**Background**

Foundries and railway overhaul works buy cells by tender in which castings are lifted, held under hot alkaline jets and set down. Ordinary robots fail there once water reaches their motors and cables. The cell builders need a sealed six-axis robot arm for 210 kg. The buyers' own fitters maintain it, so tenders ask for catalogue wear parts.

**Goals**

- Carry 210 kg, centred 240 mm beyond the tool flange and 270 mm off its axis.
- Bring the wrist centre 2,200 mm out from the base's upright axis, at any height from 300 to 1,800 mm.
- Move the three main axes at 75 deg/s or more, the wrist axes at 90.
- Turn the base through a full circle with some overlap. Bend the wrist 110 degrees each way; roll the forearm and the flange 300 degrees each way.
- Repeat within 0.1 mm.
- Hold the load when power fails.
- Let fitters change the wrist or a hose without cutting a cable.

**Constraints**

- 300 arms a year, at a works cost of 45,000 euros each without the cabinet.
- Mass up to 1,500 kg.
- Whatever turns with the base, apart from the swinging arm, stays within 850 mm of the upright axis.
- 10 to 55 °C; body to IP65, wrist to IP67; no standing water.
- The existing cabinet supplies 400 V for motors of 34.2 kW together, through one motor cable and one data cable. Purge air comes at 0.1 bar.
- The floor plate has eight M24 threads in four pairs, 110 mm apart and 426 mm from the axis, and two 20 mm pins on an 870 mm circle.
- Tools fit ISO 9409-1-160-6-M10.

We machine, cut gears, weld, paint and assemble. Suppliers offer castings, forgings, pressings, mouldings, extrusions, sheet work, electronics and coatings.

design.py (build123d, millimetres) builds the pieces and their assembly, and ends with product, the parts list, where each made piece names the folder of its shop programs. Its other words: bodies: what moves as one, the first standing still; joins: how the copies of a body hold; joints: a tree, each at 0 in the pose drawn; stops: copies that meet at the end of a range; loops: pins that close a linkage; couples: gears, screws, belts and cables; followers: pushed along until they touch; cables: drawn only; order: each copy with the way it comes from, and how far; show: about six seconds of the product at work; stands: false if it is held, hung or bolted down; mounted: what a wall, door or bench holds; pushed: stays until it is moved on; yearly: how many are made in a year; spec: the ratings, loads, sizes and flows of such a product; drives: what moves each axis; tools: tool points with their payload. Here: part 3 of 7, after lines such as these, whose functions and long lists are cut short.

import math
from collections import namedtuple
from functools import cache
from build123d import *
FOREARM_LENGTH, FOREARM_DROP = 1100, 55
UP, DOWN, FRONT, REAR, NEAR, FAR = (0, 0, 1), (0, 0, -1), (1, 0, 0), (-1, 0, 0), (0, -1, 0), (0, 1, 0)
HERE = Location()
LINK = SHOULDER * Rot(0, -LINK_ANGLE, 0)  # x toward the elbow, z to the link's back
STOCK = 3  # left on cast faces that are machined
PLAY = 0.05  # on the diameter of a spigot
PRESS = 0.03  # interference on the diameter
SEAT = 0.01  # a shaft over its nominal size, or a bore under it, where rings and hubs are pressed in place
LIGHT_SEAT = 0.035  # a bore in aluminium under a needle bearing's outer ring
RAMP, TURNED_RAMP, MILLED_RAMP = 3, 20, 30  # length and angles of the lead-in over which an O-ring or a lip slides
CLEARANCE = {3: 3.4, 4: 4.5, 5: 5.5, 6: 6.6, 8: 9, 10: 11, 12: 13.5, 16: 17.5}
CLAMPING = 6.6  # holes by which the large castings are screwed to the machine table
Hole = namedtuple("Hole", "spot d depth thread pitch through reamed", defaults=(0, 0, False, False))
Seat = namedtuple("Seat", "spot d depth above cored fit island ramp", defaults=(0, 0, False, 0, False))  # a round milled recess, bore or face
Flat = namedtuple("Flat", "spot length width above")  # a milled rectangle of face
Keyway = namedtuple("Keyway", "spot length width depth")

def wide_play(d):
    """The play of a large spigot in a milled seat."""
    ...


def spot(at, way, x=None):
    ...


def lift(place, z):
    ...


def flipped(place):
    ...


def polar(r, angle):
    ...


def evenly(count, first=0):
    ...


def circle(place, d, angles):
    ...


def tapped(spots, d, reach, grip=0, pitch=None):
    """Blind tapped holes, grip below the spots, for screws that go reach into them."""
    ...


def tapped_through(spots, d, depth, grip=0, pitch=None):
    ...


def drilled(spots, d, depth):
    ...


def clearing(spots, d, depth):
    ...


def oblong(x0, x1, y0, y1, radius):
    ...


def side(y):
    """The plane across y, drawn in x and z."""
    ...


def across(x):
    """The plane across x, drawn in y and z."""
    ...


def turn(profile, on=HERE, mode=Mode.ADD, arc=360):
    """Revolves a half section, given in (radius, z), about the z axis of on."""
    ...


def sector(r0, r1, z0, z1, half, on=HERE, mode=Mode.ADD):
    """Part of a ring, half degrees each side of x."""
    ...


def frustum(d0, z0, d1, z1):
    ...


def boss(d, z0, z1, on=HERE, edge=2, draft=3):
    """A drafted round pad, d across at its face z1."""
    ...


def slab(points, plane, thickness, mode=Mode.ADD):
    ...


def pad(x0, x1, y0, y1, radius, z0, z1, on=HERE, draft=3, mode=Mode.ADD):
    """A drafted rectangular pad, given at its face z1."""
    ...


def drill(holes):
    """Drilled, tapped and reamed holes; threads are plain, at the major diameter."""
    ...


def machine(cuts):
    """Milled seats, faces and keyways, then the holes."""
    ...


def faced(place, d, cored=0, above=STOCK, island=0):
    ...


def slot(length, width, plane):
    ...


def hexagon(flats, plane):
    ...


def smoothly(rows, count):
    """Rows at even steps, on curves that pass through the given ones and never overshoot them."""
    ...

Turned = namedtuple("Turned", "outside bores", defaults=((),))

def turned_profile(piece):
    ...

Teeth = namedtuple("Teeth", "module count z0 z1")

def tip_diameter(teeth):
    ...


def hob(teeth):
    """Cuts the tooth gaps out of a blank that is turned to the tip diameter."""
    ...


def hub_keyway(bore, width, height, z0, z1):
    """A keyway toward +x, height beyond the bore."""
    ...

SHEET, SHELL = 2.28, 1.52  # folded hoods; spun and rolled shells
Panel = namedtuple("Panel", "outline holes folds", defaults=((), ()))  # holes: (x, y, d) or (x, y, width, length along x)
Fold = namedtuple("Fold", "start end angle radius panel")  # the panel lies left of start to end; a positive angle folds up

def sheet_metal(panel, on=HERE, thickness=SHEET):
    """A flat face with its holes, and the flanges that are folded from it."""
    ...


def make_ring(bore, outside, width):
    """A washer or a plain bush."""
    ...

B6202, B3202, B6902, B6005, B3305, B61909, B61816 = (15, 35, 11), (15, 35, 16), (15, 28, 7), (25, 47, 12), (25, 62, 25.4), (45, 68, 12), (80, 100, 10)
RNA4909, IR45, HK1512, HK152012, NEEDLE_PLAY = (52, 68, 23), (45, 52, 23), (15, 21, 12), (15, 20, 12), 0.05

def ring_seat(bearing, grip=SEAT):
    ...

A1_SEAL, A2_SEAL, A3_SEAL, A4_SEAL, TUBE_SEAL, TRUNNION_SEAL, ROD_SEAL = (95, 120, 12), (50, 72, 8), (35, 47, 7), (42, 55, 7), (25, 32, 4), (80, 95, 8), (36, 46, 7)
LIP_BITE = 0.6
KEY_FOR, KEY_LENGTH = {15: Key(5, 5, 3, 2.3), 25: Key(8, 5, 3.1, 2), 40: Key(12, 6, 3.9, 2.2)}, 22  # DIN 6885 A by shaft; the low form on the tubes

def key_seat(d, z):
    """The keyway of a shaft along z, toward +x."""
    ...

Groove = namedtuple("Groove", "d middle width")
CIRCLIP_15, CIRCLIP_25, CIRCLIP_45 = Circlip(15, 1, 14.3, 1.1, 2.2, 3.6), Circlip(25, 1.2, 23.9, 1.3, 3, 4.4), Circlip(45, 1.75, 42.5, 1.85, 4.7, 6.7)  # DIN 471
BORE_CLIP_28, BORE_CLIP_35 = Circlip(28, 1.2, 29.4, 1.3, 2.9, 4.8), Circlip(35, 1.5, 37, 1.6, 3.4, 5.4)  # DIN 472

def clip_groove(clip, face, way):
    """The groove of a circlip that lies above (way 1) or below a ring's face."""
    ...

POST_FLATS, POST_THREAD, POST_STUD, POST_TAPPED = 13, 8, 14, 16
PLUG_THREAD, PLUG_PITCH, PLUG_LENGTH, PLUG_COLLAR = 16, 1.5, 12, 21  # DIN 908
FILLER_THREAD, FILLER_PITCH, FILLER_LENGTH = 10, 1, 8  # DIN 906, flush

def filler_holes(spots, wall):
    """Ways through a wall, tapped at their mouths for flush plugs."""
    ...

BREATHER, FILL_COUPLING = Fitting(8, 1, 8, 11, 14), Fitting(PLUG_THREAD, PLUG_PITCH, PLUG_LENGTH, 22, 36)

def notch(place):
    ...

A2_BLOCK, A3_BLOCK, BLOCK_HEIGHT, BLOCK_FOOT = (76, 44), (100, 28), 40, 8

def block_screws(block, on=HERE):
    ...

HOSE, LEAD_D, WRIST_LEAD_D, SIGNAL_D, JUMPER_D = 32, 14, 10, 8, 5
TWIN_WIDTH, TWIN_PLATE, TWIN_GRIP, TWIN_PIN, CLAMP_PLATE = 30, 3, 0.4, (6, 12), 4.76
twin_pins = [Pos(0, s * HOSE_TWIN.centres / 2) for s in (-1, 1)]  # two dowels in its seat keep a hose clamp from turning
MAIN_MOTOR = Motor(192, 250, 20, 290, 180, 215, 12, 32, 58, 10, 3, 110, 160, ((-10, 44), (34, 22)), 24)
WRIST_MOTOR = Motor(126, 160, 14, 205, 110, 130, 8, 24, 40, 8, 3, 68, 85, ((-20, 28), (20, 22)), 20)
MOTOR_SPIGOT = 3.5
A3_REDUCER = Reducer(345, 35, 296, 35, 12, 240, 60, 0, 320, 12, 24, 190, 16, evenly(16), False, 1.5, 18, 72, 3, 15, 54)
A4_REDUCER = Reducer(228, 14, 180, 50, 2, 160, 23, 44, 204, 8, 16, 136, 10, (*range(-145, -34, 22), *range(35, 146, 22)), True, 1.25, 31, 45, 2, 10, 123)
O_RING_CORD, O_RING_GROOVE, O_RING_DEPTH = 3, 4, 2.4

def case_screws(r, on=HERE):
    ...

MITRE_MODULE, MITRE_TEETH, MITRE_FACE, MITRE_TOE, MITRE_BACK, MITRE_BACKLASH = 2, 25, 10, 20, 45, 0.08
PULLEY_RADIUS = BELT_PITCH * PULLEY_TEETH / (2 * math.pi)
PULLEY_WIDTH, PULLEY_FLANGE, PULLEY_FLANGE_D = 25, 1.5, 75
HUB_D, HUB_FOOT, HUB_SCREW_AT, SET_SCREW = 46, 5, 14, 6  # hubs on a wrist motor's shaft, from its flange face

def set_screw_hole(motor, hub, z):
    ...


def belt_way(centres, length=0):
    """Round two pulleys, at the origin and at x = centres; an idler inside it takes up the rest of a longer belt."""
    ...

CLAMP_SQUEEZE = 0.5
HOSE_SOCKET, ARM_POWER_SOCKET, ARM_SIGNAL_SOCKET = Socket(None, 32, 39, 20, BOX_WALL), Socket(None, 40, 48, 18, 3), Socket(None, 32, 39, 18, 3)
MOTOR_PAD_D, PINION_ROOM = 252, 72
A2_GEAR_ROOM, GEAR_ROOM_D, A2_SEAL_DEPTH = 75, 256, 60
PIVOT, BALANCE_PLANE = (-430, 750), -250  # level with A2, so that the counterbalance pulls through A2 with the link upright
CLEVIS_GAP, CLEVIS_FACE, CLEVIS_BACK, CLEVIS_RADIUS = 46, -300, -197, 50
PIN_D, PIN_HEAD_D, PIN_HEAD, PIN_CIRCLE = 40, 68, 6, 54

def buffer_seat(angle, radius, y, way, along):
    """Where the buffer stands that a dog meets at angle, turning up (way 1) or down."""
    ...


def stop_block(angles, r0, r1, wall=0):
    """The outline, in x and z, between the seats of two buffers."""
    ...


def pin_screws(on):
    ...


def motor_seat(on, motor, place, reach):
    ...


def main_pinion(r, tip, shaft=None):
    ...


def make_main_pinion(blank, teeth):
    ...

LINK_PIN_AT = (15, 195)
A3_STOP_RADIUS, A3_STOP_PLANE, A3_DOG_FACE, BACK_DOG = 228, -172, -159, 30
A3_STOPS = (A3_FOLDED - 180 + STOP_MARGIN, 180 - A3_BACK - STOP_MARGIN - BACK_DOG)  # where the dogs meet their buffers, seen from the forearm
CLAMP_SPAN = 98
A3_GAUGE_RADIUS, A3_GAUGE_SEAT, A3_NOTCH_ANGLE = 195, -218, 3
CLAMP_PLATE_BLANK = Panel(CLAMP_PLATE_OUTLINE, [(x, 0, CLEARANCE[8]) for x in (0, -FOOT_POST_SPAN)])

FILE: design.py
CLAMP_PLATE_HOLES = [Hole(lift(s, CLAMP_PLATE), TWIN_PIN[0], CLAMP_PLATE + 1, through=True, reamed=True) for s in twin_pins]


def make_clamp_plate():
    with BuildPart() as plate:
        sheet_metal(CLAMP_PLATE_BLANK, thickness=CLAMP_PLATE)
        drill(CLAMP_PLATE_HOLES)
    return plate.part


# The split clamp that holds both elbow hoses where they leave the link
CLAMP_WIDTH, CLAMP_LENGTH, CLAMP_BODY, CLAMP_FOOT, CLAMP_SPLIT, CLAMP_HEIGHT = 25, 112, 80, 15, 60, 82
CLAMP_HOSES = [(y, CLAMP_SPLIT) for y in (-20, 20)]
CLAMP_BORES = [Seat(spot((CLAMP_WIDTH / 2, y, z), FRONT), HOSE - CLAMP_SQUEEZE, CLAMP_WIDTH + 0.5) for y, z in CLAMP_HOSES]
CLAMP_TOP = Pos(0, 0, CLAMP_HEIGHT)
CLAMP_CUTS = [*CLAMP_BORES, *clearing([Pos(0, s * CLAMP_SPAN / 2, CLAMP_FOOT) for s in (-1, 1)], 6, CLAMP_FOOT), *tapped([CLAMP_TOP], 5, 13, CLAMP_HEIGHT - CLAMP_SPLIT)]
CLAMP_CAP_CUTS = [*CLAMP_BORES, *clearing([CLAMP_TOP], 5, CLAMP_HEIGHT - CLAMP_SPLIT)]
CLAMP_CAP = [(CLAMP_BODY / 2, CLAMP_SPLIT), (CLAMP_BODY / 2, CLAMP_HEIGHT, 16), (-CLAMP_BODY / 2, CLAMP_HEIGHT, 16), (-CLAMP_BODY / 2, CLAMP_SPLIT)]


def clamp_outline(corner=3.5):
    half = [(CLAMP_LENGTH / 2, 0), (CLAMP_LENGTH / 2, CLAMP_FOOT), (CLAMP_BODY / 2, CLAMP_FOOT, corner), (CLAMP_BODY / 2, CLAMP_SPLIT)]
    return half + [(-y, *rest) for y, *rest in half[::-1]]


def make_clamp_half(points, cuts):
    with BuildPart() as half:
        slab(points, across(-CLAMP_WIDTH / 2), CLAMP_WIDTH)
        machine(cuts)
    return half.part


def make_hose_clamp():
    return make_clamp_half(clamp_outline(), CLAMP_CUTS)


def make_hose_clamp_cap():
    return make_clamp_half(CLAMP_CAP, CLAMP_CAP_CUTS)


# ================================================================ counterbalance
# z runs along the cylinder from its pivot on the column; the pins lie along y.
# Oil on the rod's side presses on the nitrogen in both accumulators: 104 bar with the link upright, 142 bar and 40 kN with it level, and 191 bar after a quick stroke at 55 degrees C.
# A gauge shows the charge, a disc bursts at 230 bar, and the accumulators hold 0.3 l of oil in reserve. The cap's side breathes.
EYE_D, EYE_WIDTH, EYE_NECK, EYE_FACE, EYE_REACH, EYE_THREAD, EYE_STUD = 86, 36, 40, 64, 76, 24, (38, 101)
# Each eye has a spherical plain bearing, ISO 12240-1 GEEW 40, which floats 3 either way between the cast cheeks: outside, sphere, and the widths of its rings
EYE_BEARING, EYE_SHOULDER = (62, 53, 22, 40), 56
NUT_FLATS, NUT_HEIGHT = 36, 12  # each eye is drawn tight on a nut, which is faced at fitting to bring the eye into line
BARREL_D, BARREL_BORE, BARREL_FROM, BARREL_TO, BARREL_CIRCLE = 101.6, 70, 101, 434, 85
CAP_SPIGOT, GLAND_SPIGOT, GLAND_LENGTH, PISTON_BACK, PISTON_FRONT, ROD_D, ROD_LENGTH = 5, 12, 24, -28, 12, 36, 372
GLAND_NOSE, ROD_BUSH = 406, (ROD_D + PLAY, 48, 20)  # the nose stops the piston short of the ports
PORT_AT, PORT_ANGLES, PORT_FLAT = 415, (165, 231, 48, 108, 348), 48  # two accumulators, fill coupling, gauge, burst plug
ACCUMULATOR_D, ACCUMULATOR_NECK, BALANCE_BAR = 150, 22, 200
PIN_POINT = (LINK * Pos(LINK_PIN_AT[0], BALANCE_PLANE, LINK_PIN_AT[1])).position
PIVOT_POINT = Vector(PIVOT[0], BALANCE_PLANE, PIVOT[1])
BALANCE_LENGTH = (PIN_POINT - PIVOT_POINT).length
BALANCE = Location(Plane(PIVOT_POINT, Vector(NEAR).cross(PIN_POINT - PIVOT_POINT), PIN_POINT - PIVOT_POINT))
ROD_START = BALANCE_LENGTH - EYE_REACH - ROD_LENGTH
BARREL = Turned([(BARREL_D, BARREL_FROM, BARREL_TO)], [(BARREL_BORE, BARREL_FROM, BARREL_TO, RAMP, RAMP)])
END_CAP = Turned([(BARREL_D, EYE_REACH, BARREL_FROM), (BARREL_BORE - PLAY, BARREL_FROM, BARREL_FROM + CAP_SPIGOT)])
ROD_SEAL_AT, GLAND_END = GLAND_NOSE + ROD_BUSH[2], BARREL_TO + GLAND_LENGTH
ROD_GLAND = Turned([(58, GLAND_NOSE, BARREL_TO - GLAND_SPIGOT), (BARREL_BORE - PLAY, BARREL_TO - GLAND_SPIGOT, BARREL_TO), (BARREL_D, BARREL_TO, GLAND_END)],
                   [(ROD_BUSH[1], GLAND_NOSE, ROD_SEAL_AT), (ROD_SEAL[1], ROD_SEAL_AT, ROD_SEAL_AT + ROD_SEAL[2]), (ROD_D + 0.25, ROD_SEAL_AT + ROD_SEAL[2], GLAND_END - ROD_SEAL[2]), (ROD_SEAL[1], GLAND_END - ROD_SEAL[2], GLAND_END)])
PISTON = Turned([(BARREL_BORE - 0.5, PISTON_BACK, PISTON_FRONT)], [(26, PISTON_BACK, 17 + PISTON_BACK), (CLEARANCE[16], 17 + PISTON_BACK, 0), (ROD_D + PLAY, 0, PISTON_FRONT, 0, RAMP)])
ROD = Turned([(ROD_D, 0, ROD_LENGTH, 0, RAMP)])
GLAND_GROOVE, ROD_GROOVE = Groove(BARREL_BORE - 2 * O_RING_DEPTH, BARREL_TO - 7, O_RING_GROOVE), Groove(ROD_D - 2 * O_RING_DEPTH, 5, O_RING_GROOVE)
SEAL_GROOVE = Groove(59, (PISTON_BACK + PISTON_FRONT) / 2, 4.2)  # to ISO 7425-1, between two bands of guide tape
BAND_GROOVES = [Groove(67, SEAL_GROOVE.middle + s * 12, 9.7) for s in (-1, 1)]
cap_screws = circle(flipped(Pos(0, 0, EYE_REACH)), BARREL_CIRCLE, evenly(8, 22.5))
gland_screws = circle(Pos(0, 0, GLAND_END), BARREL_CIRCLE, evenly(6, 18))
ports = [Rot(0, 0, a) * spot((PORT_FLAT, 0, PORT_AT), FRONT, UP) for a in PORT_ANGLES]
BARREL_CUTS = [*tapped(cap_screws, 8, 15, BARREL_FROM - EYE_REACH), *tapped(gland_screws, 8, 16, GLAND_LENGTH), *[faced(s, 28) for s in ports], *tapped_through(ports, PLUG_THREAD, PORT_FLAT - BARREL_BORE / 2 + 1, pitch=PLUG_PITCH)]
VENT, CAP_THICKNESS = flipped(Pos(-28.5, 0, EYE_REACH)), BARREL_FROM + CAP_SPIGOT - EYE_REACH
END_CAP_CUTS = [*clearing(cap_screws, 8, BARREL_FROM - EYE_REACH), *tapped_through([flipped(Pos(0, 0, EYE_REACH))], EYE_THREAD, CAP_THICKNESS, pitch=2), *tapped_through([VENT], BREATHER.thread, CAP_THICKNESS, pitch=BREATHER.pitch)]
EYE_TOP = spot((0, -EYE_WIDTH / 2, 0), NEAR)
EYE_CUTS = [Seat(EYE_TOP, EYE_SHOULDER, EYE_WIDTH + 0.5), Seat(EYE_TOP, EYE_BEARING[0] - PRESS, (EYE_WIDTH + EYE_BEARING[2]) / 2, cored=EYE_SHOULDER, fit=True), Hole(Pos(0, 0, EYE_FACE), EYE_THREAD, EYE_FACE - 26, EYE_FACE - EYE_STUD[0] + 2, 2)]
GLAND_CUTS = clearing(gland_screws, 8, GLAND_LENGTH)
ROD_CUTS = [*tapped([flipped(HERE)], 16, 24), *tapped([Pos(0, 0, ROD_LENGTH)], EYE_THREAD, EYE_STUD[1] - EYE_REACH, pitch=2)]
PIN = Turned([(PIN_D - 0.02, CLEVIS_FACE - CLEVIS_BACK + 4, 0), (PIN_HEAD_D, 0, PIN_HEAD)])
PIN_CUTS = [*clearing(pin_screws(HERE), 6, PIN_HEAD), *tapped([Pos(0, 0, PIN_HEAD)], 8, 14)]  # the thread takes a puller


def make_turned(blank, cuts=(), grooves=(), bore_grooves=()):
    with BuildPart() as piece:
        turn(turned_profile(blank))
        for d, middle, width in grooves:
            sector(d / 2, d / 2 + 6, middle - width / 2, middle + width / 2, 180, mode=Mode.SUBTRACT)
        for d, middle, width in bore_grooves:
            turn(frustum(d, middle - width / 2, d, middle + width / 2), mode=Mode.SUBTRACT)
        machine(cuts)
    return piece.part


def make_barrel():
    return make_turned(BARREL, BARREL_CUTS)


def make_end_cap():
    return make_turned(END_CAP, END_CAP_CUTS)


def make_rod_gland():
    return make_turned(ROD_GLAND, GLAND_CUTS, [GLAND_GROOVE])


def make_piston():
    return make_turned(PISTON, grooves=[SEAL_GROOVE, *BAND_GROOVES])


def make_piston_rod():
    return make_turned(ROD, ROD_CUTS, [ROD_GROOVE])


@cache
def make_clevis_pin():
    return make_turned(PIN, PIN_CUTS)


def guide_band(groove):
    return lift(ROD_PLACE, groove.middle + 0.1 - groove.width / 2) * make_ring(groove.d, BARREL_BORE - PLAY, groove.width - 0.2)


def make_piston_seal():
    """The sliding ring and the O-ring under it, drawn as one at their free size"""
    floor, face, half = SEAL_GROOVE.d / 2, BARREL_BORE / 2 + LIP_BITE, SEAL_GROOVE.width / 2 - 0.1
    with BuildPart() as ring:
        upper = [(floor, 0.6), (floor + 1.8, 1.6), (face - 2.2, 0.8), (face - 2.2, half), (face - LIP_BITE, half), (face, half - LIP_BITE)]
        turn(upper + [(r, -z) for r, z in upper[::-1]])
    return ring.part


@cache
def make_bearing_ball():
    _, sphere, _, width = EYE_BEARING
    with BuildPart() as ring:
        Sphere(sphere / 2)
        Cylinder(PIN_D / 2 + 2.5, width)
        Cylinder(sphere, width, mode=Mode.INTERSECT)
        Cylinder(PIN_D / 2, width, mode=Mode.SUBTRACT)
    return ring.part


@cache
def make_bearing_race():
    outside, sphere, width, _ = EYE_BEARING
    with BuildPart() as ring:
        Cylinder(outside / 2, width)
        Sphere((sphere + PLAY) / 2, mode=Mode.SUBTRACT)
    return ring.part


def eye_outline():
    """A circle round the pin, drawn out along its tangents to the neck."""
    neck = Vector(EYE_NECK / 2, EYE_FACE)
    x, z = polar(EYE_D / 2, math.degrees(math.atan2(neck.Y, neck.X) - math.acos(EYE_D / 2 / neck.length)))
    with BuildSketch(side(EYE_WIDTH / 2)) as sketch:
        with BuildLine():
            ThreePointArc((-x, z), (0, -EYE_D / 2), (x, z))
            Polyline((x, z), neck, (-neck.X, neck.Y), (-x, z))
        make_face()
    return sketch.sketch


@cache
def make_rod_eye():
    """The eye lies about y, and its neck points along z."""
    with BuildPart() as eye:
        extrude(eye_outline(), EYE_WIDTH, dir=NEAR)
        machine(EYE_CUTS)
    return eye.part


@cache
def make_eye_stud():
    return make_turned(Turned([(EYE_THREAD, *EYE_STUD)]))


@cache
def make_lock_nut():
    """ISO 4035 M24 x 2."""
    with BuildPart() as nut:
        extrude(hexagon(NUT_FLATS, Plane.XY), NUT_HEIGHT)
        r = EYE_THREAD / 2
        turn([(r, 0), (NUT_FLATS / 2, 0), (NUT_FLATS / 2 + 5, 4), (NUT_FLATS / 2 + 5, NUT_HEIGHT - 4), (NUT_FLATS / 2, NUT_HEIGHT), (r, NUT_HEIGHT)], mode=Mode.INTERSECT)
    return nut.part


@cache
def make_accumulator():
    r, top = ACCUMULATOR_D / 2, ACCUMULATOR_NECK + ACCUMULATOR_D
    with BuildPart() as accumulator:
        turn([(4, -PLUG_LENGTH), (PLUG_THREAD / 2, -PLUG_LENGTH), (PLUG_THREAD / 2, 0), (13, 0), (13, top - r), (11, top - r), (11, top + 7), (0, top + 7), (0, 20), (4, 20)])
        with Locations((0, 0, top - r)):
            Sphere(r)
        extrude(hexagon(30, Plane.XY.offset(6)), 12)
    return accumulator.part


# ================================================================ forearm
SHAFT_LINE = spot((0, 0, -FOREARM_DROP), FRONT, UP)  # z along A4, x up
ARM_REAR, ARM_FLAT, ARM_WALL = -80, 122, 13
ARM_ROWS = [(ARM_REAR - STOCK, 243), (-10, 230), (80, 181), (170, 150), (330, 129), (440, 121), (535, 116)]  # along the arm, radius
SLEEVE_FROM, SLEEVE_TO, SLEEVE_SEAT = 536, 674, 113.5
NECK_FROM, NECK_TO, NECK_RADIUS, ARM_FACE, ARM_NOSE = 554, 655, 80, 675, 689
A3_BOSS_D, A3_BOSS_FACE, A3_BOSS_BACK, A3_GEAR_ROOM, A3_MOTOR_FACE, A3_PAD_D = 346, -135, -73, 53, 135, 340
A3_SEAL_DEPTH = 78
A3_SEAT = spot((0, A3_BOSS_FACE, 0), NEAR)
A3_FILLERS = [Rot(0, a, 0) * spot((-A3_BOSS_D / 2 - 0.5, A3_BOSS_FACE + 45, 0), REAR) for a in (-52.5, 52.5)]
A3_PAD = spot((0, A3_MOTOR_FACE, 0), FAR)
A3_MOTOR = flipped(A3_PAD) * Rot(0, 0, -90)
A3_PINION = main_pinion(A3_REDUCER, A3_MOTOR_FACE - A3_BOSS_FACE - A3_REDUCER.back, A3_SEAL[0])
BULKHEAD, BULKHEAD_THICKNESS, BULKHEAD_HEIGHT = 28, 28, 104
BELT_WINDOW = (96, 400)
# The A4 shaft's front bearing lies in the nose, behind a carrier with the shaft's seal. A fixed guard tube, bonded in at both ends, covers the shaft from bearing to bearing
SEAL_CARRIER_D, SEAL_CARRIER_FROM = 70, 665
FRONT_BEARING, REAR_BEARING_END = SEAL_CARRIER_FROM - B61909[2], BULKHEAD + RNA4909[2]
GUARD_TUBE_D, GUARD_TUBE_WALL, GUARD_TUBE_BORE, GUARD_TUBE_SEAT, SHAFT_CORE = 60.325, 1.6, 60.5, 12, 56
GUARD_TUBE = (REAR_BEARING_END + 2, FRONT_BEARING - 2)
# The wrist motors' leads cross the belt room on the far side, between lined eyes in a web of the bulkhead and the grommets in the rear wall
WEB, WEB_FROM, LEAD_EYE_D, LEAD_EYE_AT, LEAD_EYE_PITCH = 14, 38, 40, 70, 110
LEAD_EYES = [spot((BULKHEAD, LEAD_EYE_AT, k * LEAD_EYE_PITCH - FOREARM_DROP), REAR, UP) for k in (-1, 1, 0)]
MOTOR_PITCH, PLATE, PLATE_SIZE, SPACER, SPACER_D = 152, 20, (472, 134), 80, 146
PLATE_FACE = flipped(lift(SHAFT_LINE, ARM_REAR - PLATE))
# The A4 and A5 motors stand on slides, which go 5 in to slip the belt on and 3 out to tension it
SLIDE, SLIDE_SINK, SLIDE_SCREWS, SLIDE_IN, SLIDE_OUT, PLATE_MIDDLE = 12, 13, (72, 57), 5, 3, 60
plate_slides = [Rot(0, 0, a) * Pos(MOTOR_PITCH, 0, SLIDE - SLIDE_SINK) for a in (180, 0)]
slide_screws = [Pos(sx * SLIDE_SCREWS[0], sy * SLIDE_SCREWS[1]) for sx in (-1, 1) for sy in (-1, 1)]
PLATE_SINK, DOWEL = 7, (6, 20)
plate_screws, plate_dowels = [Pos(x, y, -PLATE_SINK) for x in (-30, 30) for y in (-57, 57)], [Pos(0, y) for y in (-61, 61)]
# The wrist is bolted to the nose's flange from behind, on hardened washers; the neck leaves an angle-head wrench 85 of room
PILOT_D, WRIST_CIRCLE, WRIST_SCREW_GRIP, WRIST_WASHER = 160, 200, 23, (10.5, 20, 2)  # ISO 7089
wrist_bolts = circle(flipped(Pos(0, 0, ARM_FACE - WRIST_SCREW_GRIP)), WRIST_CIRCLE, evenly(12, 15))
KEEPER = (5.3, 15, 1.2)  # ISO 7093; three of them keep an outer ring in its seat
KEEPER_CIRCLE = 11  # how much larger their circle is than the seat
nose_keepers = circle(lift(SHAFT_LINE, ARM_NOSE), SEAL_CARRIER_D + KEEPER_CIRCLE, evenly(3, 90))
BULKHEAD_FACE, BULKHEAD_BOSS_D = flipped(lift(SHAFT_LINE, BULKHEAD)), 92  # a faced boss round the needle bearing
bulkhead_keepers = circle(BULKHEAD_FACE, RNA4909[1] + KEEPER_CIRCLE, evenly(3, 60))  # clear of the A3 pinion
SLEEVE_SCREW_AT = (544, 665)
sleeve_screws = [SHAFT_LINE * Rot(0, 0, half) * spot((SLEEVE_SEAT + SHELL, 0, z), FRONT) for half in (0, 180) for z in SLEEVE_SCREW_AT]
MANIFOLD_FROM, MANIFOLD_TO, MANIFOLD_NEAR, MANIFOLD_FAR, MANIFOLD_PAD = 246, 380, -154, -20, 84
MANIFOLD_DROP, MANIFOLD_DROP_SIZE = Pos(313, -68, MANIFOLD_PAD), (96, 54)  # the leads go down a closed neck between the pad and the arm's skin
MANIFOLD_FLANGE, FOAM, FOAM_SQUEEZED = 3, 4, 2.5
MANIFOLD_FOOT, MANIFOLD_GRIP = MANIFOLD_PAD + FOAM_SQUEEZED, MANIFOLD_FLANGE + FOAM_SQUEEZED
manifold_screws = [Pos(x, y, MANIFOLD_FOOT + MANIFOLD_FLANGE) for x in (MANIFOLD_FROM + 10, MANIFOLD_TO - 11) for y in (MANIFOLD_NEAR + 8, MANIFOLD_FAR - 8)]
LEAD_HOLES = [spot((ARM_REAR, 86, k * MOTOR_PITCH - FOREARM_DROP), REAR, UP) for k in (-1, 1, 0)]
A3_LEAD_HOLE = A3_PAD * Pos(121.5, 0)
Grommet = namedtuple("Grommet", "d lead apart")  # hole, power lead, and each lead's distance from the middle
WRIST_GROMMET, A3_GROMMET = Grommet(32, WRIST_LEAD_D, 6.5), Grommet(47, LEAD_D, 10)  # the holes pass the motors' plugs
DRUM_D, DRUM_DEPTH, DRUM_FLANGE, DRUM_CIRCLE = 294, 305, 338, 320
drum_screws = circle(lift(A3_PAD, SHELL), DRUM_CIRCLE, evenly(6, 30))
HOOD_SIDE = 150
ARM_PLUGS = [spot((330, s * ARM_FLAT, -FOREARM_DROP), (0, s, 0)) for s in (-1, 1)]  # where the purge pressure is read
NECK_RIB = 12
NECK_CLAMPING = [spot(((NECK_FROM + NECK_TO) / 2, NECK_RIB / 2, s * 97 - FOREARM_DROP), FAR) for s in (-1, 1)]
RIM_LUG = 14
RIM_CLAMPING = [spot((ARM_REAR - STOCK, s * y, z), REAR, (0, -s * dy, dz)) for s in (-1, 1) for y, z, dy, dz in ((88, 185, 0.35, -1), (135, -200, 1, 0))]
ARM_FEET, ARM_FOOT = [(A3_BOSS_BACK - 6, 48), (A3_MOTOR_FACE - 6, 22)], oblong(-175, -150, -55, 55, 4)  # the casting stands on these while its nose is bored
ARM_POSTS = [spot((-58, s * ARM_FLAT, -240), (0, s, 0)) for s in (-1, 1)]
A3_BUFFERS = [buffer_seat(angle, A3_STOP_RADIUS, A3_STOP_PLANE, way, FRONT) for angle, way in zip(A3_STOPS, (1, -1))]  # on both sides of a wedge
WEDGE_FACE, WEDGE_WALL = A3_STOP_PLANE - A3_BLOCK[1] / 2, 22
FOREARM_CUTS = [
    faced(A3_SEAT, A3_BOSS_D + 6, A3_REDUCER.body - 10),
    Seat(A3_SEAT, A3_REDUCER.body, A3_REDUCER.back + 1, cored=A3_REDUCER.body - 10, fit=True, ramp=True),
    Seat(lift(A3_SEAT, -A3_GEAR_ROOM), A3_SEAL[1], A3_SEAL_DEPTH - A3_GEAR_ROOM, cored=36, fit=True),
    *tapped(case_screws(A3_REDUCER, A3_SEAT), 12, 25, A3_REDUCER.flange_width),
    faced(A3_PAD, A3_PAD_D + 8, 168),
    *[c._replace(cored=168) if isinstance(c, Seat) else c for c in motor_seat(A3_PAD, MAIN_MOTOR, A3_MOTOR, 20)],
    Seat(A3_LEAD_HOLE, A3_GROMMET.d, 40),
    *tapped(drum_screws, 6, 11, SHELL),
    Flat(flipped(lift(SHAFT_LINE, ARM_REAR)), PLATE_SIZE[0] + 30, PLATE_SIZE[1] + 4, STOCK),
    faced(BULKHEAD_FACE, BULKHEAD_BOSS_D + 2, SHAFT_CORE - 2),
    Seat(BULKHEAD_FACE, ring_seat(RNA4909, LIGHT_SEAT), RNA4909[2], cored=SHAFT_CORE - 2, fit=True),
    Seat(flipped(lift(SHAFT_LINE, REAR_BEARING_END)), GUARD_TUBE_BORE, GUARD_TUBE_SEAT + 1, cored=SHAFT_CORE - 2, fit=True),
    *[Seat(lift(s, STOCK), WRIST_GROMMET.d, 30) for s in LEAD_HOLES],
    *tapped([PLATE_FACE * slide * s for slide in plate_slides for s in slide_screws], 8, 15, PLATE - SLIDE_SINK + SLIDE),
    *tapped([PLATE_FACE * s for s in plate_screws], 6, 12, PLATE - PLATE_SINK),
    *[Hole(PLATE_FACE * lift(s, -PLATE), DOWEL[0], DOWEL[1] / 2 + 0.5, reamed=True) for s in plate_dowels],
    *drilled(RIM_CLAMPING, CLAMPING, RIM_LUG),
    *drilled(NECK_CLAMPING, CLAMPING, NECK_RIB),
    faced(lift(SHAFT_LINE, ARM_NOSE), PILOT_D + 10, SHAFT_CORE - 2),
    Seat(lift(SHAFT_LINE, ARM_NOSE), 2 * SLEEVE_SEAT + 6, ARM_NOSE - ARM_FACE, STOCK, island=PILOT_D - wide_play(PILOT_D)),
    Seat(lift(SHAFT_LINE, ARM_NOSE), SEAL_CARRIER_D, ARM_NOSE - SEAL_CARRIER_FROM + 1, cored=SHAFT_CORE - 2, fit=True, ramp=True),
    Seat(lift(SHAFT_LINE, SEAL_CARRIER_FROM - 1), ring_seat(B61909), B61909[2] - 1, cored=SHAFT_CORE - 2, fit=True),
    Seat(lift(SHAFT_LINE, FRONT_BEARING), GUARD_TUBE_BORE, GUARD_TUBE_SEAT + 2, cored=SHAFT_CORE - 2, fit=True),
    *clearing([SHAFT_LINE * flipped(lift(s, -WRIST_SCREW_GRIP)) for s in wrist_bolts], 10, WRIST_SCREW_GRIP),
    *tapped(nose_keepers + bulkhead_keepers, 5, 9),
    *tapped(manifold_screws, 6, 11, MANIFOLD_GRIP),
    *filler_holes(A3_FILLERS, (A3_BOSS_D - GEAR_ROOM_D) / 2),
    *tapped(sleeve_screws, 5, 9, SHELL),
    *tapped(ARM_POSTS, POST_THREAD, POST_STUD),
    *tapped_through(ARM_PLUGS, PLUG_THREAD, 32, pitch=PLUG_PITCH),
    *tapped([s for seat in A3_BUFFERS for s in block_screws(A3_BLOCK, seat)], 8, 12, BLOCK_FOOT),
    notch(Rot(0, -A3_NOTCH_ANGLE, 0) * spot((A3_GAUGE_RADIUS, WEDGE_FACE, 0), NEAR)),
]


def arm_skin(rows, nose, flat):
    """A body of revolution along A4 with two flats; nose goes on from the last row in (radius, along)."""
    with BuildSketch(Plane(SHAFT_LINE * Rot(90, 0, 0))) as section:
        with BuildLine():
            Spline(*[(r, x) for x, r in smoothly(rows, 14)])
            Polyline(rows[-1][::-1], *nose, (0, nose[-1][1]), (0, rows[0][0]), rows[0][::-1])
        make_face()
    with BuildPart() as skin:
        revolve(section.sketch, Axis(SHAFT_LINE.position, FRONT))
        slab([(-200, -400), (800, -400), (800, 300), (-200, 300)], side(flat), 2 * flat, Mode.INTERSECT)
    return skin.part

@cache
def forearm_body():
    nose = [(SLEEVE_SEAT, SLEEVE_FROM - 0.5), (SLEEVE_SEAT, NECK_FROM - 2), (NECK_RADIUS, NECK_FROM + 6), (NECK_RADIUS, NECK_TO - 4), (NECK_RADIUS + 4, NECK_TO), (SLEEVE_SEAT, NECK_TO), (SLEEVE_SEAT, ARM_FACE + STOCK),
            (PILOT_D / 2 + STOCK, ARM_FACE + STOCK), (PILOT_D / 2 + STOCK, ARM_NOSE + STOCK)]
    with BuildPart() as body:
        add(arm_skin(ARM_ROWS, nose, ARM_FLAT))
        turn([(0, A3_BOSS_FACE - A3_BOSS_BACK), (A3_BOSS_D / 2 + 1, A3_BOSS_FACE - A3_BOSS_BACK, 6), (A3_BOSS_D / 2 - 1, STOCK), (0, STOCK)], A3_SEAT)
        turn([(0, -30), (A3_PAD_D / 2 + 1, -30, 6), (A3_PAD_D / 2, STOCK), (0, STOCK)], A3_PAD)
        slab(oblong(MANIFOLD_FROM, MANIFOLD_TO, MANIFOLD_NEAR, MANIFOLD_FAR + 14, 6), Plane.XY.offset(MANIFOLD_PAD - 24), 24)
        length, width = (size / 2 + ARM_WALL for size in MANIFOLD_DROP_SIZE)
        pad(-length, length, -width, width, 24, -MANIFOLD_PAD, -20, MANIFOLD_DROP, 2)
        slab([(NECK_FROM - 4, -SLEEVE_SEAT + 2 - FOREARM_DROP), (NECK_TO + 2, -SLEEVE_SEAT + 2 - FOREARM_DROP), (NECK_TO + 2, SLEEVE_SEAT - 2 - FOREARM_DROP), (NECK_FROM - 4, SLEEVE_SEAT - 2 - FOREARM_DROP)], side(NECK_RIB / 2), NECK_RIB)
        for s in RIM_CLAMPING:
            extrude(slot(44, 22, Plane(s * Pos(11, 0))), -RIM_LUG)
        for y, width in ARM_FEET:
            slab(ARM_FOOT, side(y), width)
        for s in wrist_bolts:
            boss(22, -8, 0, SHAFT_LINE * s, 1)
        slab(stop_block(A3_STOPS, A3_STOP_RADIUS - A3_BLOCK[0] / 2, A3_STOP_RADIUS + A3_BLOCK[0] / 2), side(A3_BOSS_BACK - 6), A3_BOSS_BACK - 6 - WEDGE_FACE)
        slab([(150, -26), (190, -33), (185, 52), (150, 42)], side(A3_BOSS_BACK - 8), 45)
    return body.part


@cache
def forearm_core():
    """The hollow of the arm, open at both ends and through the two bosses of A3."""
    rows = [(ARM_REAR + 24, 222), *[(x, r - 1.1 * ARM_WALL) for x, r in ARM_ROWS[1:-1]], (SLEEVE_FROM - 6, ARM_ROWS[-1][1] - ARM_WALL)]
    funnel = FRONT_BEARING - GUARD_TUBE_SEAT - 3
    nose = [(NECK_RADIUS - ARM_WALL, NECK_FROM - 12), (NECK_RADIUS - ARM_WALL, NECK_TO - 2), (NECK_RADIUS - ARM_WALL - 8, NECK_TO + 6),
            (46, NECK_TO + 6), (44, funnel), (SHAFT_CORE / 2 + 5, funnel), (SHAFT_CORE / 2, funnel + 5), (SHAFT_CORE / 2, ARM_NOSE + STOCK)]
    body = A3_REDUCER.body / 2 - STOCK
    with BuildPart() as core:
        add(arm_skin(rows, nose, ARM_FLAT - ARM_WALL))
        slab(oblong(-BELT_WINDOW[1] / 2, BELT_WINDOW[1] / 2, -BELT_WINDOW[0] / 2, BELT_WINDOW[0] / 2, 30), Plane(lift(SHAFT_LINE, ARM_REAR - STOCK)), 40)
        turn(frustum(A3_BOSS_D, A3_BOSS_FACE - A3_BOSS_BACK, A3_BOSS_D, 0), A3_SEAT, Mode.SUBTRACT)
        turn(frustum(66, -A3_SEAL_DEPTH - 6, 72, -50), A3_SEAT, Mode.SUBTRACT)
        turn(frustum(MOTOR_PAD_D, -34, MOTOR_PAD_D, 0), A3_PAD, Mode.SUBTRACT)
        slab(oblong(-BULKHEAD_HEIGHT / 2, BULKHEAD_HEIGHT / 2, -ARM_FLAT, ARM_FLAT, 2), Plane(lift(SHAFT_LINE, BULKHEAD)), BULKHEAD_THICKNESS, Mode.SUBTRACT)
        for s in ARM_POSTS + ARM_PLUGS:
            turn(frustum(30, -24, 34, 0), s, Mode.SUBTRACT)
        slab([(WEB_FROM, -300), (ARM_FLAT, -300), (ARM_FLAT, 200), (WEB_FROM, 200)], across(BULKHEAD), WEB, Mode.SUBTRACT)
        boss_end = REAR_BEARING_END + GUARD_TUBE_SEAT
        turn(frustum(86, BULKHEAD + 1, 82, boss_end), SHAFT_LINE, Mode.SUBTRACT)
        turn(frustum(BULKHEAD_BOSS_D, -1, BULKHEAD_BOSS_D - 2, STOCK), BULKHEAD_FACE, Mode.SUBTRACT)
        turn(frustum(SHAFT_CORE, BULKHEAD - STOCK - 1, SHAFT_CORE, boss_end + 1), SHAFT_LINE)
        for s in LEAD_EYES:
            turn(frustum(LEAD_EYE_D, -WEB - 1, LEAD_EYE_D, 1), s)
        turn(frustum(LEAD_EYE_D + 10, -BULKHEAD_THICKNESS - 1, LEAD_EYE_D + 7, -WEB), LEAD_EYES[2])
        turn([(0, STOCK), (body, STOCK), (body, -A3_REDUCER.back - 1), (GEAR_ROOM_D / 2, -A3_REDUCER.back - 1), (GEAR_ROOM_D / 2, -A3_GEAR_ROOM, 3), (20, -A3_GEAR_ROOM), (20, -A3_SEAL_DEPTH - 12), (0, -A3_SEAL_DEPTH - 12)], A3_SEAT)
        turn([(0, -40), (65, -40), (86, -12), (87, STOCK), (0, STOCK)], A3_PAD)
        extrude(slot(*MANIFOLD_DROP_SIZE, Plane(MANIFOLD_DROP)), -MANIFOLD_PAD)
        slab([(x, z, 2) for x, z in stop_block(A3_STOPS, A3_STOP_RADIUS - 22, A3_STOP_RADIUS + 36, WEDGE_WALL)], side(-60), -60 - WEDGE_FACE - 14)
    return core.part


def make_forearm():
    with BuildPart() as forearm:
        add(forearm_body())
        add(forearm_core(), mode=Mode.SUBTRACT)
        machine(FOREARM_CUTS)
    return forearm.part


def make_a3_pinion():
    return make_main_pinion(*A3_PINION)


@cache
def make_grommet(grommet):
    """A bung for a motor's two leads, slit to each of them; the power lead lies toward +x."""
    r = grommet.d / 2
    with BuildPart() as bung:
        turn([(0, -12), (r - 1, -12), (r + 0.2, -10), (r + 0.2, 0), (r + 2, 0), (r + 2, 3, 1), (0, 3)])
        drill(drilled([Pos(grommet.apart, 0, 3)], grommet.lead + 0.2, 15) + drilled([Pos(-grommet.apart, 0, 3)], SIGNAL_D + 0.2, 15))
        for s in (-1, 1):
            slab([(s * grommet.apart, -0.15), (s * (r + 3), -0.15), (s * (r + 3), 0.15), (s * grommet.apart, 0.15)], Plane.XY.offset(-12), 15, Mode.SUBTRACT)
    return bung.part


def make_guard_tube():
    r = GUARD_TUBE_D / 2
    with BuildPart() as tube:
        sector(r - GUARD_TUBE_WALL, r, *GUARD_TUBE, 180)
    return tube.part


@cache
def make_lead_bush():
    """Snaps into an eye of the web, and lets the motors' plugs through."""
    r = LEAD_EYE_D / 2
    with BuildPart() as bush:
        turn([(r - 4, -WEB - 5, 2), (r - 1, -WEB - 5), (r + 0.8, -WEB - 1), (r + 0.8, -WEB), (r, -WEB), (r, 0), (r + 3, 0), (r + 3, 3, 1), (r - 4, 3, 2.5)])
    return bush.part


SLEEVE_GAP = 1.5  # degrees between the halves
SLEEVE_HALF = Fold((0, 0), (SLEEVE_TO - SLEEVE_FROM, 0), SLEEVE_GAP - 180, SLEEVE_SEAT, Panel([]))
SLEEVE_HOLES = clearing([spot((SLEEVE_SEAT + SHELL, 0, z), FRONT) for z in SLEEVE_SCREW_AT], 5, SHELL + 0.5)
SLEEVE_START = Rot(0, 0, 90 - SLEEVE_GAP / 2) * spot((SLEEVE_SEAT, 0, SLEEVE_FROM), FRONT, UP)


@cache
def make_sleeve_half():
    """One of the two rolled shells over the wrist's bolts."""
    with BuildPart() as half:
        sheet_metal(Panel([], folds=[SLEEVE_HALF]), SLEEVE_START, SHELL)
        drill(SLEEVE_HOLES)
    return half.part


MANIFOLD_WALL, MANIFOLD_TOP, MANIFOLD_TIP, MANIFOLD_LEDGE, MANIFOLD_DRAFT = 3, 162, 132, 16, 1.5
MANIFOLD_HOSES, MANIFOLD_SOCKETS = [(288, 118), (340, 112)], (ARM_POWER_SOCKET, ARM_SIGNAL_SOCKET)  # they plug into its near wall, beyond the sweep of the link
MANIFOLD_SLEEVE = (CLEARANCE[6], 9, MANIFOLD_GRIP)  # keeps the screw's load off the plastic, and sets the gasket's squeeze
MANIFOLD_OUTLINE = oblong(MANIFOLD_FROM, MANIFOLD_TO - 2, MANIFOLD_NEAR, MANIFOLD_FAR, 6)
MANIFOLD_HOLES, SLEEVE_HOLE = [socket.d + 0.6 for socket in MANIFOLD_SOCKETS], MANIFOLD_SLEEVE[1] + 0.4


def manifold_lean(z):
    return (z - MANIFOLD_FOOT) * math.tan(math.radians(MANIFOLD_DRAFT))


manifold_entries = [spot((x, MANIFOLD_NEAR + MANIFOLD_LEDGE + manifold_lean(z), z), NEAR, UP) for x, z in MANIFOLD_HOSES]


def manifold_hood(wall):
    """The outside of the hood, or with a wall its hollow."""
    top, tip, corner = MANIFOLD_TOP - wall, MANIFOLD_TIP - wall, 7 - wall
    rear, front, near, far = MANIFOLD_FROM + wall, MANIFOLD_TO - 2 - wall, MANIFOLD_NEAR + MANIFOLD_LEDGE + wall, MANIFOLD_FAR - MANIFOLD_LEDGE - wall
    with BuildPart() as hood:
        slab([(rear, MANIFOLD_FOOT), (front, MANIFOLD_FOOT), (front - manifold_lean(tip), tip, 12 - wall), (MANIFOLD_FROM + 24, top, 20 - wall), (rear + manifold_lean(top), top, corner)], side(far), far - near)
        slab([(near, MANIFOLD_FOOT), (far, MANIFOLD_FOOT), (far - manifold_lean(top), top + 0.5, corner), (near + manifold_lean(top), top + 0.5, corner)], across(rear), front - rear, Mode.INTERSECT)
    return hood.part


def make_harness_manifold():
    """The black hood on the forearm, at which the hoses are unplugged from the motors' leads."""
    with BuildPart() as manifold:
        slab(MANIFOLD_OUTLINE, Plane.XY.offset(MANIFOLD_FOOT), MANIFOLD_FLANGE)
        add(manifold_hood(0))
        add(manifold_hood(MANIFOLD_WALL), mode=Mode.SUBTRACT)
        drill([Hole(lift(s, 1), d, MANIFOLD_WALL + 2, through=True) for s, d in zip(manifold_entries, MANIFOLD_HOLES)] + drilled(manifold_screws, SLEEVE_HOLE, MANIFOLD_FLANGE))
    return manifold.part


def make_manifold_gasket():
    holes = [(s.position.X, s.position.Y, *size) for spots, size in ((manifold_screws, [SLEEVE_HOLE]), ([MANIFOLD_DROP], MANIFOLD_DROP_SIZE[::-1])) for s in spots]
    with BuildPart() as gasket:
        sheet_metal(Panel(MANIFOLD_OUTLINE, holes), thickness=FOAM)
    return gasket.part


# ---------------------------------------------------------------- wrist motors and shafts
MOTOR_FACE = ARM_REAR - PLATE + SLIDE_SINK - SLIDE
A4_MOTOR = lift(SHAFT_LINE * Pos(-MOTOR_PITCH, 0), MOTOR_FACE) * Rot(0, 0, 180)
A5_MOTOR = lift(SHAFT_LINE * Pos(MOTOR_PITCH, 0), MOTOR_FACE) * Rot(0, 0, 180)
A6_MOTOR = lift(SHAFT_LINE, ARM_REAR - PLATE - SPACER) * Rot(0, 0, 180)
A5_RIM, A4_RIM = 21, 50  # the pulleys, from their motors' faces
MOTOR_BELT = belt_way(MOTOR_PITCH)
PULLEY_HOLE, MOTOR_RECESS = 80, MOTOR_SPIGOT + 0.5
PLATE_OUTLINE = oblong(-PLATE_SIZE[0] / 2, PLATE_SIZE[0] / 2, -PLATE_SIZE[1] / 2, PLATE_SIZE[1] / 2, 12)
PLATE_WINDOWS = [oblong(*sorted((s * 70, s * 200)), -44, 44, 12) for s in (-1, 1)]
plate_keepers = circle(Pos(0, 0, -MOTOR_RECESS), B6005[1] + KEEPER_CIRCLE, evenly(3, 90))
motor_threads = circle(HERE, WRIST_MOTOR.circle, evenly(4, 45))
DOWEL_SLOT = Keyway(flipped(lift(plate_dowels[1], -PLATE)) * Rot(0, 0, 90), DOWEL[0] + 2, DOWEL[0] + 0.03, DOWEL[1] / 2 + 1)  # the second dowel only clocks the plate
PLATE_CUTS = [
    Seat(HERE, WRIST_MOTOR.spigot, MOTOR_RECESS, fit=True),
    Seat(Pos(0, 0, -MOTOR_RECESS), ring_seat(B6005), B6005[2], fit=True),
    Seat(Pos(0, 0, -MOTOR_RECESS - B6005[2]), 42, PLATE - MOTOR_SPIGOT - B6005[2]),
    *[Seat(lift(s, PLATE_SINK), 11, PLATE_SINK) for s in plate_screws],
    *clearing(plate_screws, 6, PLATE - PLATE_SINK),
    *clearing([lift(slide * s, -SLIDE) for slide in plate_slides for s in slide_screws], 8, PLATE - SLIDE_SINK),
    *tapped_through(motor_threads, 8, PLATE),
    *tapped_through(plate_keepers, 5, PLATE - MOTOR_RECESS),
    Hole(plate_dowels[0], DOWEL[0], PLATE + 1, through=True, reamed=True),
    DOWEL_SLOT,
]
SLIDE_OUTLINE = oblong(PLATE_MIDDLE + SLIDE_IN + 1 - MOTOR_PITCH, 88, -PLATE_SIZE[1] / 2, PLATE_SIZE[1] / 2, 8)
belt_holes = [Pos(-SLIDE_SCREWS[0], s * PULLEY_RADIUS) for s in (-1, 1)]  # for the hooks that hold the belt open, and for the tension gauge
SLIDE_CUTS = [
    Seat(HERE, WRIST_MOTOR.spigot, MOTOR_RECESS, fit=True),
    Seat(Pos(0, 0, -MOTOR_RECESS), PULLEY_HOLE, SLIDE - MOTOR_SPIGOT),
    *[Keyway(s * Pos((SLIDE_IN - SLIDE_OUT) / 2, 0), CLEARANCE[8] + SLIDE_IN + SLIDE_OUT, CLEARANCE[8], SLIDE + 0.5) for s in slide_screws],
    *tapped_through(motor_threads, 8, SLIDE),
    *tapped_through(belt_holes, FILLER_THREAD, SLIDE, pitch=FILLER_PITCH),
]


def make_motor_plate():
    with BuildPart() as plate:
        slab(PLATE_OUTLINE, Plane.XY.offset(-PLATE), PLATE)
        for s, window in zip((-1, 1), PLATE_WINDOWS):
            slab([(s * x, y) for x, y in ((PLATE_MIDDLE, -80), (260, -80), (260, 80), (PLATE_MIDDLE, 80))], Plane.XY.offset(-SLIDE_SINK), SLIDE_SINK, Mode.SUBTRACT)
            slab(window, Plane.XY.offset(-PLATE), PLATE, Mode.SUBTRACT)
        machine(PLATE_CUTS)
    return plate.part


@cache
def make_motor_slide():
    with BuildPart() as slide:
        slab(SLIDE_OUTLINE, Plane.XY.offset(-SLIDE), SLIDE)
        machine(SLIDE_CUTS)
    return slide.part


MOTOR_SPACER = Turned([(SPACER_D, 0, SPACER), (WRIST_MOTOR.spigot - PLAY, SPACER, SPACER + MOTOR_SPIGOT)], [(WRIST_MOTOR.spigot, 0, 5), (96, 5, SPACER + MOTOR_SPIGOT)])
SPACER_CUTS = clearing(circle(flipped(HERE), WRIST_MOTOR.circle, evenly(4, 45)), 8, SPACER)
SHAFT_D, TUBE_D, TUBE_BORE = 15, 25, 16.6
COUPLING_STEP, COUPLING_END = 44, 77  # the A6 shaft is pressed and keyed into it, which holds that end square: from here to its needle cup it whirls at about 5000 rpm, and runs at 3060
COUPLING = Turned([(HUB_D, HUB_FOOT, COUPLING_STEP), (32, COUPLING_STEP, COUPLING_END)], [(WRIST_MOTOR.shaft + 0.02, HUB_FOOT, COUPLING_STEP - 1), (SHAFT_D - SEAT, COUPLING_STEP - 1, COUPLING_END)])
COUPLING_CUTS = set_screw_hole(WRIST_MOTOR, HUB_D, HUB_SCREW_AT)
COUPLING_KEYWAY = (SHAFT_D, KEY_FOR[SHAFT_D].width + 0.02, KEY_FOR[SHAFT_D].room, HUB_FOOT, COUPLING_END)


def make_motor_spacer():
    return make_turned(MOTOR_SPACER, SPACER_CUTS)


def make_coupling():
    with BuildPart() as coupling:
        turn(turned_profile(COUPLING))
        hub_keyway(WRIST_MOTOR.shaft, WRIST_MOTOR.key + 0.02, WRIST_MOTOR.key_out + 0.3, HUB_FOOT, WRIST_MOTOR.shaft_length + 1)
        hub_keyway(*COUPLING_KEYWAY)
        drill(COUPLING_CUTS)
    return coupling.part


# The three concentric shafts; z runs along A4 from the elbow.
# Those of A5 and A6 stay in the forearm, and slide into splined sleeves on the wrist's two input shafts. So the wrist comes off whole, and its gears' mesh is set by shims within it.
A5_APEX, A6_APEX, FORK_SEAT, NOSE_WALL = -246, -190, -322, -160  # from the wrist centre
A4_PULLEY_AT, A5_PULLEY_AT = MOTOR_FACE + A4_RIM, MOTOR_FACE + A5_RIM
A5_REAR_BEARING = ARM_REAR - PLATE + MOTOR_RECESS
HOLLOW, SOCKET_D, SOCKET_LENGTH, DRIVE_TUBE_FROM, DRIVE_TUBE_TO = 27, 35, 30, 100, 590
# The A4 shaft is shrunk together on the bench, and slides in from the rear through its needle bearing. Its front bearing and its seal pass over the teeth, each on to a step of its own.
A4_TEETH = Teeth(A4_REDUCER.module, A4_REDUCER.pinion, 693, 705)
STUB_END, A4_PULLEY_BORE, A4_COLLAR, A4_NECK, SEAL_TRACK = DRIVE_TUBE_FROM + SOCKET_LENGTH - 1, 40, 50, 35, (669, 681)
A4_STUB = Turned([(A4_PULLEY_BORE + SEAT, A4_PULLEY_AT, BULKHEAD - 5), (IR45[0] + SEAT, BULKHEAD - 5, REAR_BEARING_END), (A4_COLLAR, REAR_BEARING_END, REAR_BEARING_END + 6), (44, REAR_BEARING_END + 6, DRIVE_TUBE_FROM),
                  (SOCKET_D, DRIVE_TUBE_FROM, STUB_END)], [(HOLLOW, A4_PULLEY_AT, STUB_END)])
A4_STUB_CUTS = [key_seat(A4_PULLEY_BORE, A4_PULLEY_AT + PULLEY_WIDTH / 2)]
A4_TUBE = Turned([(44.45, DRIVE_TUBE_FROM, DRIVE_TUBE_TO)], [(SOCKET_D - 2 * PRESS, DRIVE_TUBE_FROM, DRIVE_TUBE_FROM + SOCKET_LENGTH), (32, DRIVE_TUBE_FROM + SOCKET_LENGTH, DRIVE_TUBE_TO - SOCKET_LENGTH), (SOCKET_D - 2 * PRESS, DRIVE_TUBE_TO - SOCKET_LENGTH, DRIVE_TUBE_TO)])
A4_PINION = Turned([(SOCKET_D + SEAT, DRIVE_TUBE_TO - SOCKET_LENGTH, DRIVE_TUBE_TO), (42, DRIVE_TUBE_TO, FRONT_BEARING - 6), (A4_COLLAR, FRONT_BEARING - 6, FRONT_BEARING), (B61909[0] + SEAT, FRONT_BEARING, SEAL_TRACK[0]),
                    (A4_SEAL[0], *SEAL_TRACK, 0, RAMP), (A4_NECK, SEAL_TRACK[1], A4_TEETH.z0), (tip_diameter(A4_TEETH), A4_TEETH.z0, A4_TEETH.z1)], [(HOLLOW, DRIVE_TUBE_TO - SOCKET_LENGTH, A4_TEETH.z1)])
A4_SEAL_AT = SEAL_TRACK[0] + 2
SEAL_CARRIER = Turned([(SEAL_CARRIER_D - PLAY, SEAL_CARRIER_FROM, ARM_NOSE)], [(62, SEAL_CARRIER_FROM, A4_SEAL_AT - 3), (49, A4_SEAL_AT - 3, A4_SEAL_AT), (A4_SEAL[1], A4_SEAL_AT, ARM_NOSE)])
CARRIER_GROOVE = Groove(SEAL_CARRIER_D - 2 * O_RING_DEPTH, ARM_NOSE - 9, O_RING_GROOVE)
A5_SLEEVE, A5_SLEEVE_D, A6_SLEEVE, A6_SLEEVE_D, SPLINE_LENGTH = Teeth(1, 23, 707, 761), 32, Teeth(0.6, 22, 721, 747), 19, 12
A5_SPLINES, A6_SPLINES = ([sleeve._replace(z1=sleeve.z0 + SPLINE_LENGTH), sleeve._replace(z0=sleeve.z1 - SPLINE_LENGTH)] for sleeve in (A5_SLEEVE, A6_SLEEVE))  # on the long shaft and on the input
A5_NECK, A6_NECK = (20.3, 11), (11.5, 8)  # beside each spline, for the hob to run out: diameter and length
# Each long shaft ends in a splined tip that is shrunk into it. The fits hold 110 N m, four times the motors' peak
TIP_LENGTH, TIP_COLLAR, A5_TIP_FIT, A6_TIP_FIT, INPUT_BORE = 30, 4, (ring_seat(HK152012, PRESS), 0.05), (10, 0.035), 17  # a fit's diameter and interference
A5_SHAFT = (A5_REAR_BEARING - 3.5, A5_SLEEVE.z0 - A5_NECK[1] - TIP_COLLAR)
A6_SHAFT = (ARM_REAR - PLATE - SPACER + COUPLING_STEP, A6_SLEEVE.z0 - A6_NECK[1] - TIP_COLLAR)


def spline_end(spline, neck):
    """The steps of a spline and its neck, at the low end of an input shaft."""
    return [(tip_diameter(spline), spline.z0, spline.z1), (neck[0], spline.z1, spline.z1 + neck[1])]


def splined_tip(spline, neck, fit, shaft, bore=0):
    z0, shoulder, outside = shaft[1] - TIP_LENGTH, shaft[1], tip_diameter(spline)
    return Turned([(sum(fit), z0, shoulder), (outside, shoulder, shoulder + TIP_COLLAR), (neck[0], shoulder + TIP_COLLAR, spline.z0), (outside, spline.z0, spline.z1)], [(bore, z0, spline.z1)] if bore else ())


def tip_socket(fit, shaft, more=0):
    return [Seat(Pos(0, 0, shaft[1]), fit[0], 1, fit=True), Hole(Pos(0, 0, shaft[1]), fit[0], TIP_LENGTH + 1 + more, reamed=True)]


A5_TUBE, A6_ROD = Turned([(TUBE_D + SEAT, *A5_SHAFT)], [(TUBE_BORE, *A5_SHAFT)]), Turned([(SHAFT_D + SEAT, *A6_SHAFT)])
A5_TIP, A6_TIP = splined_tip(A5_SPLINES[0], A5_NECK, A5_TIP_FIT, A5_SHAFT, INPUT_BORE), splined_tip(A6_SPLINES[0], A6_NECK, A6_TIP_FIT, A6_SHAFT)
A5_SHAFT_CUTS = [key_seat(TUBE_D, A5_PULLEY_AT + PULLEY_WIDTH / 2), *tip_socket(A5_TIP_FIT, A5_SHAFT, HK152012[2])]
# Behind its tip the A5 shaft holds a needle cup, in which a hardened journal of the A6 shaft runs; so the splines carry torque only
A6_JOURNAL = A5_SHAFT[1] - TIP_LENGTH - 0.5 - HK152012[2]
A6_SHAFT_CUTS = [key_seat(SHAFT_D, A6_SHAFT[0] + 16), *tip_socket(A6_TIP_FIT, A6_SHAFT)]
# The A5 input runs in a double-row bearing, with its gear between that and its head. The A6 input is located in that head by a ball bearing with a shoulder and a circlip on each ring,
# and its hardened nose floats in a needle cup in the fork. The two are put together on the bench, and go into the fork as one.
SHIM, A5_MITRE_BACK = 0.6, 50  # the shims are chosen for the gears' backlash
A5_CONE, A6_CONE, INPUT_BEARING = FOREARM_LENGTH + A5_APEX, FOREARM_LENGTH + A6_APEX, FOREARM_LENGTH + FORK_SEAT
HEAD_FROM = A5_CONE - MITRE_TOE
HEAD_BEARING = HEAD_FROM + 4
HEAD_BEARING_END = HEAD_BEARING + B6902[2]
HEAD_TO = HEAD_BEARING_END + 3.5
A5_INPUT_SHAFT = Turned([*spline_end(A5_SPLINES[1], A5_NECK), (TUBE_D + SEAT, A5_SLEEVE.z1 + A5_NECK[1], HEAD_FROM), (30, HEAD_FROM, HEAD_FROM + 2), (33, HEAD_FROM + 2, HEAD_TO)],
                        [(INPUT_BORE, A5_SPLINES[1].z0, HEAD_BEARING - 1.5), (23.5, HEAD_BEARING - 1.5, HEAD_BEARING), (ring_seat(B6902), HEAD_BEARING, HEAD_TO)])
A6_INPUT_SHAFT = Turned([*spline_end(A6_SPLINES[1], A6_NECK), (tip_diameter(A6_SLEEVE), A6_SLEEVE.z1 + A6_NECK[1], HEAD_BEARING - 4), (SHAFT_D + SEAT, HEAD_BEARING - 4, HEAD_BEARING_END, 0.8, 0),
                         (18, HEAD_BEARING_END, A6_CONE - MITRE_BACK - SHIM), (SHAFT_D + SEAT, A6_CONE - MITRE_BACK - SHIM, FOREARM_LENGTH + NOSE_WALL + HK1512[2] + 1, 0, RAMP)])
A4_CLIP_GROOVE, A4_FRONT_GROOVE = clip_groove(CIRCLIP_45, BULKHEAD, -1), clip_groove(CIRCLIP_45, SEAL_CARRIER_FROM, 1)
A5_CLIP_GROOVE, HEAD_GROOVE = clip_groove(CIRCLIP_25, INPUT_BEARING, -1), clip_groove(BORE_CLIP_28, HEAD_BEARING_END, 1)
A6_CLIP_GROOVE, A6_BEARING_GROOVE = clip_groove(CIRCLIP_15, A6_CONE - MITRE_TOE, 1), clip_groove(CIRCLIP_15, HEAD_BEARING, -1)
A5_SHAFT_GROOVES = [clip_groove(CIRCLIP_25, A5_REAR_BEARING, -1), clip_groove(CIRCLIP_25, A5_REAR_BEARING + B6005[2], 1)]  # the long shaft is located at its rear bearing
MITRE_KEY_AT = (MITRE_TOE + MITRE_BACK) / 2
A5_INPUT_CUTS, A6_INPUT_CUTS = [key_seat(TUBE_D, A5_CONE - 37)], [key_seat(SHAFT_D, A6_CONE - MITRE_KEY_AT)]


def make_a4_stub():
    return make_turned(A4_STUB, A4_STUB_CUTS, [A4_CLIP_GROOVE])


def make_a4_tube():
    return make_turned(A4_TUBE)


def make_seal_carrier():
    return make_turned(SEAL_CARRIER, grooves=[CARRIER_GROOVE])


def make_pinion_shaft(blank, teeth, cuts=(), grooves=(), bore_grooves=()):
    with BuildPart() as shaft:
        add(make_turned(blank, cuts, grooves, bore_grooves))
        hob(teeth)
    return shaft.part


def make_a4_pinion():
    return make_pinion_shaft(A4_PINION, A4_TEETH, grooves=[A4_FRONT_GROOVE])


def make_a5_shaft():
    return make_turned(A5_TUBE, A5_SHAFT_CUTS, A5_SHAFT_GROOVES)


def make_a6_shaft():
    return make_turned(A6_ROD, A6_SHAFT_CUTS)


def make_a5_shaft_tip():
    return make_pinion_shaft(A5_TIP, A5_SPLINES[0])


def make_a6_shaft_tip():
    return make_pinion_shaft(A6_TIP, A6_SPLINES[0])


def make_a5_input_shaft():
    return make_pinion_shaft(A5_INPUT_SHAFT, A5_SPLINES[1], A5_INPUT_CUTS, [A5_CLIP_GROOVE], [HEAD_GROOVE])


def make_a6_input_shaft():
    return make_pinion_shaft(A6_INPUT_SHAFT, A6_SPLINES[1], A6_INPUT_CUTS, [A6_CLIP_GROOVE, A6_BEARING_GROOVE])


# ================================================================ wrist
WRIST_LINE = spot((0, 0, 0), FRONT, UP)  # z along A4 and A6, from the wrist centre
COLLAR_D, COLLAR_TO = 236, 755
A4_SEAT = lift(SHAFT_LINE, COLLAR_TO)

A4_OUTPUT = lift(WRIST_LINE, COLLAR_TO - FOREARM_LENGTH)
COLLAR_STEP = COLLAR_TO - A4_REDUCER.back - 1
COLLAR = Turned([(COLLAR_D, ARM_FACE, COLLAR_TO)], [(PILOT_D, ARM_FACE, COLLAR_STEP), (A4_REDUCER.body, COLLAR_STEP, COLLAR_TO, 0, RAMP)])
A4_FILLERS = [Rot(0, 0, a) * spot((COLLAR_D / 2, 0, 697), FRONT) for a in (210, 330)]
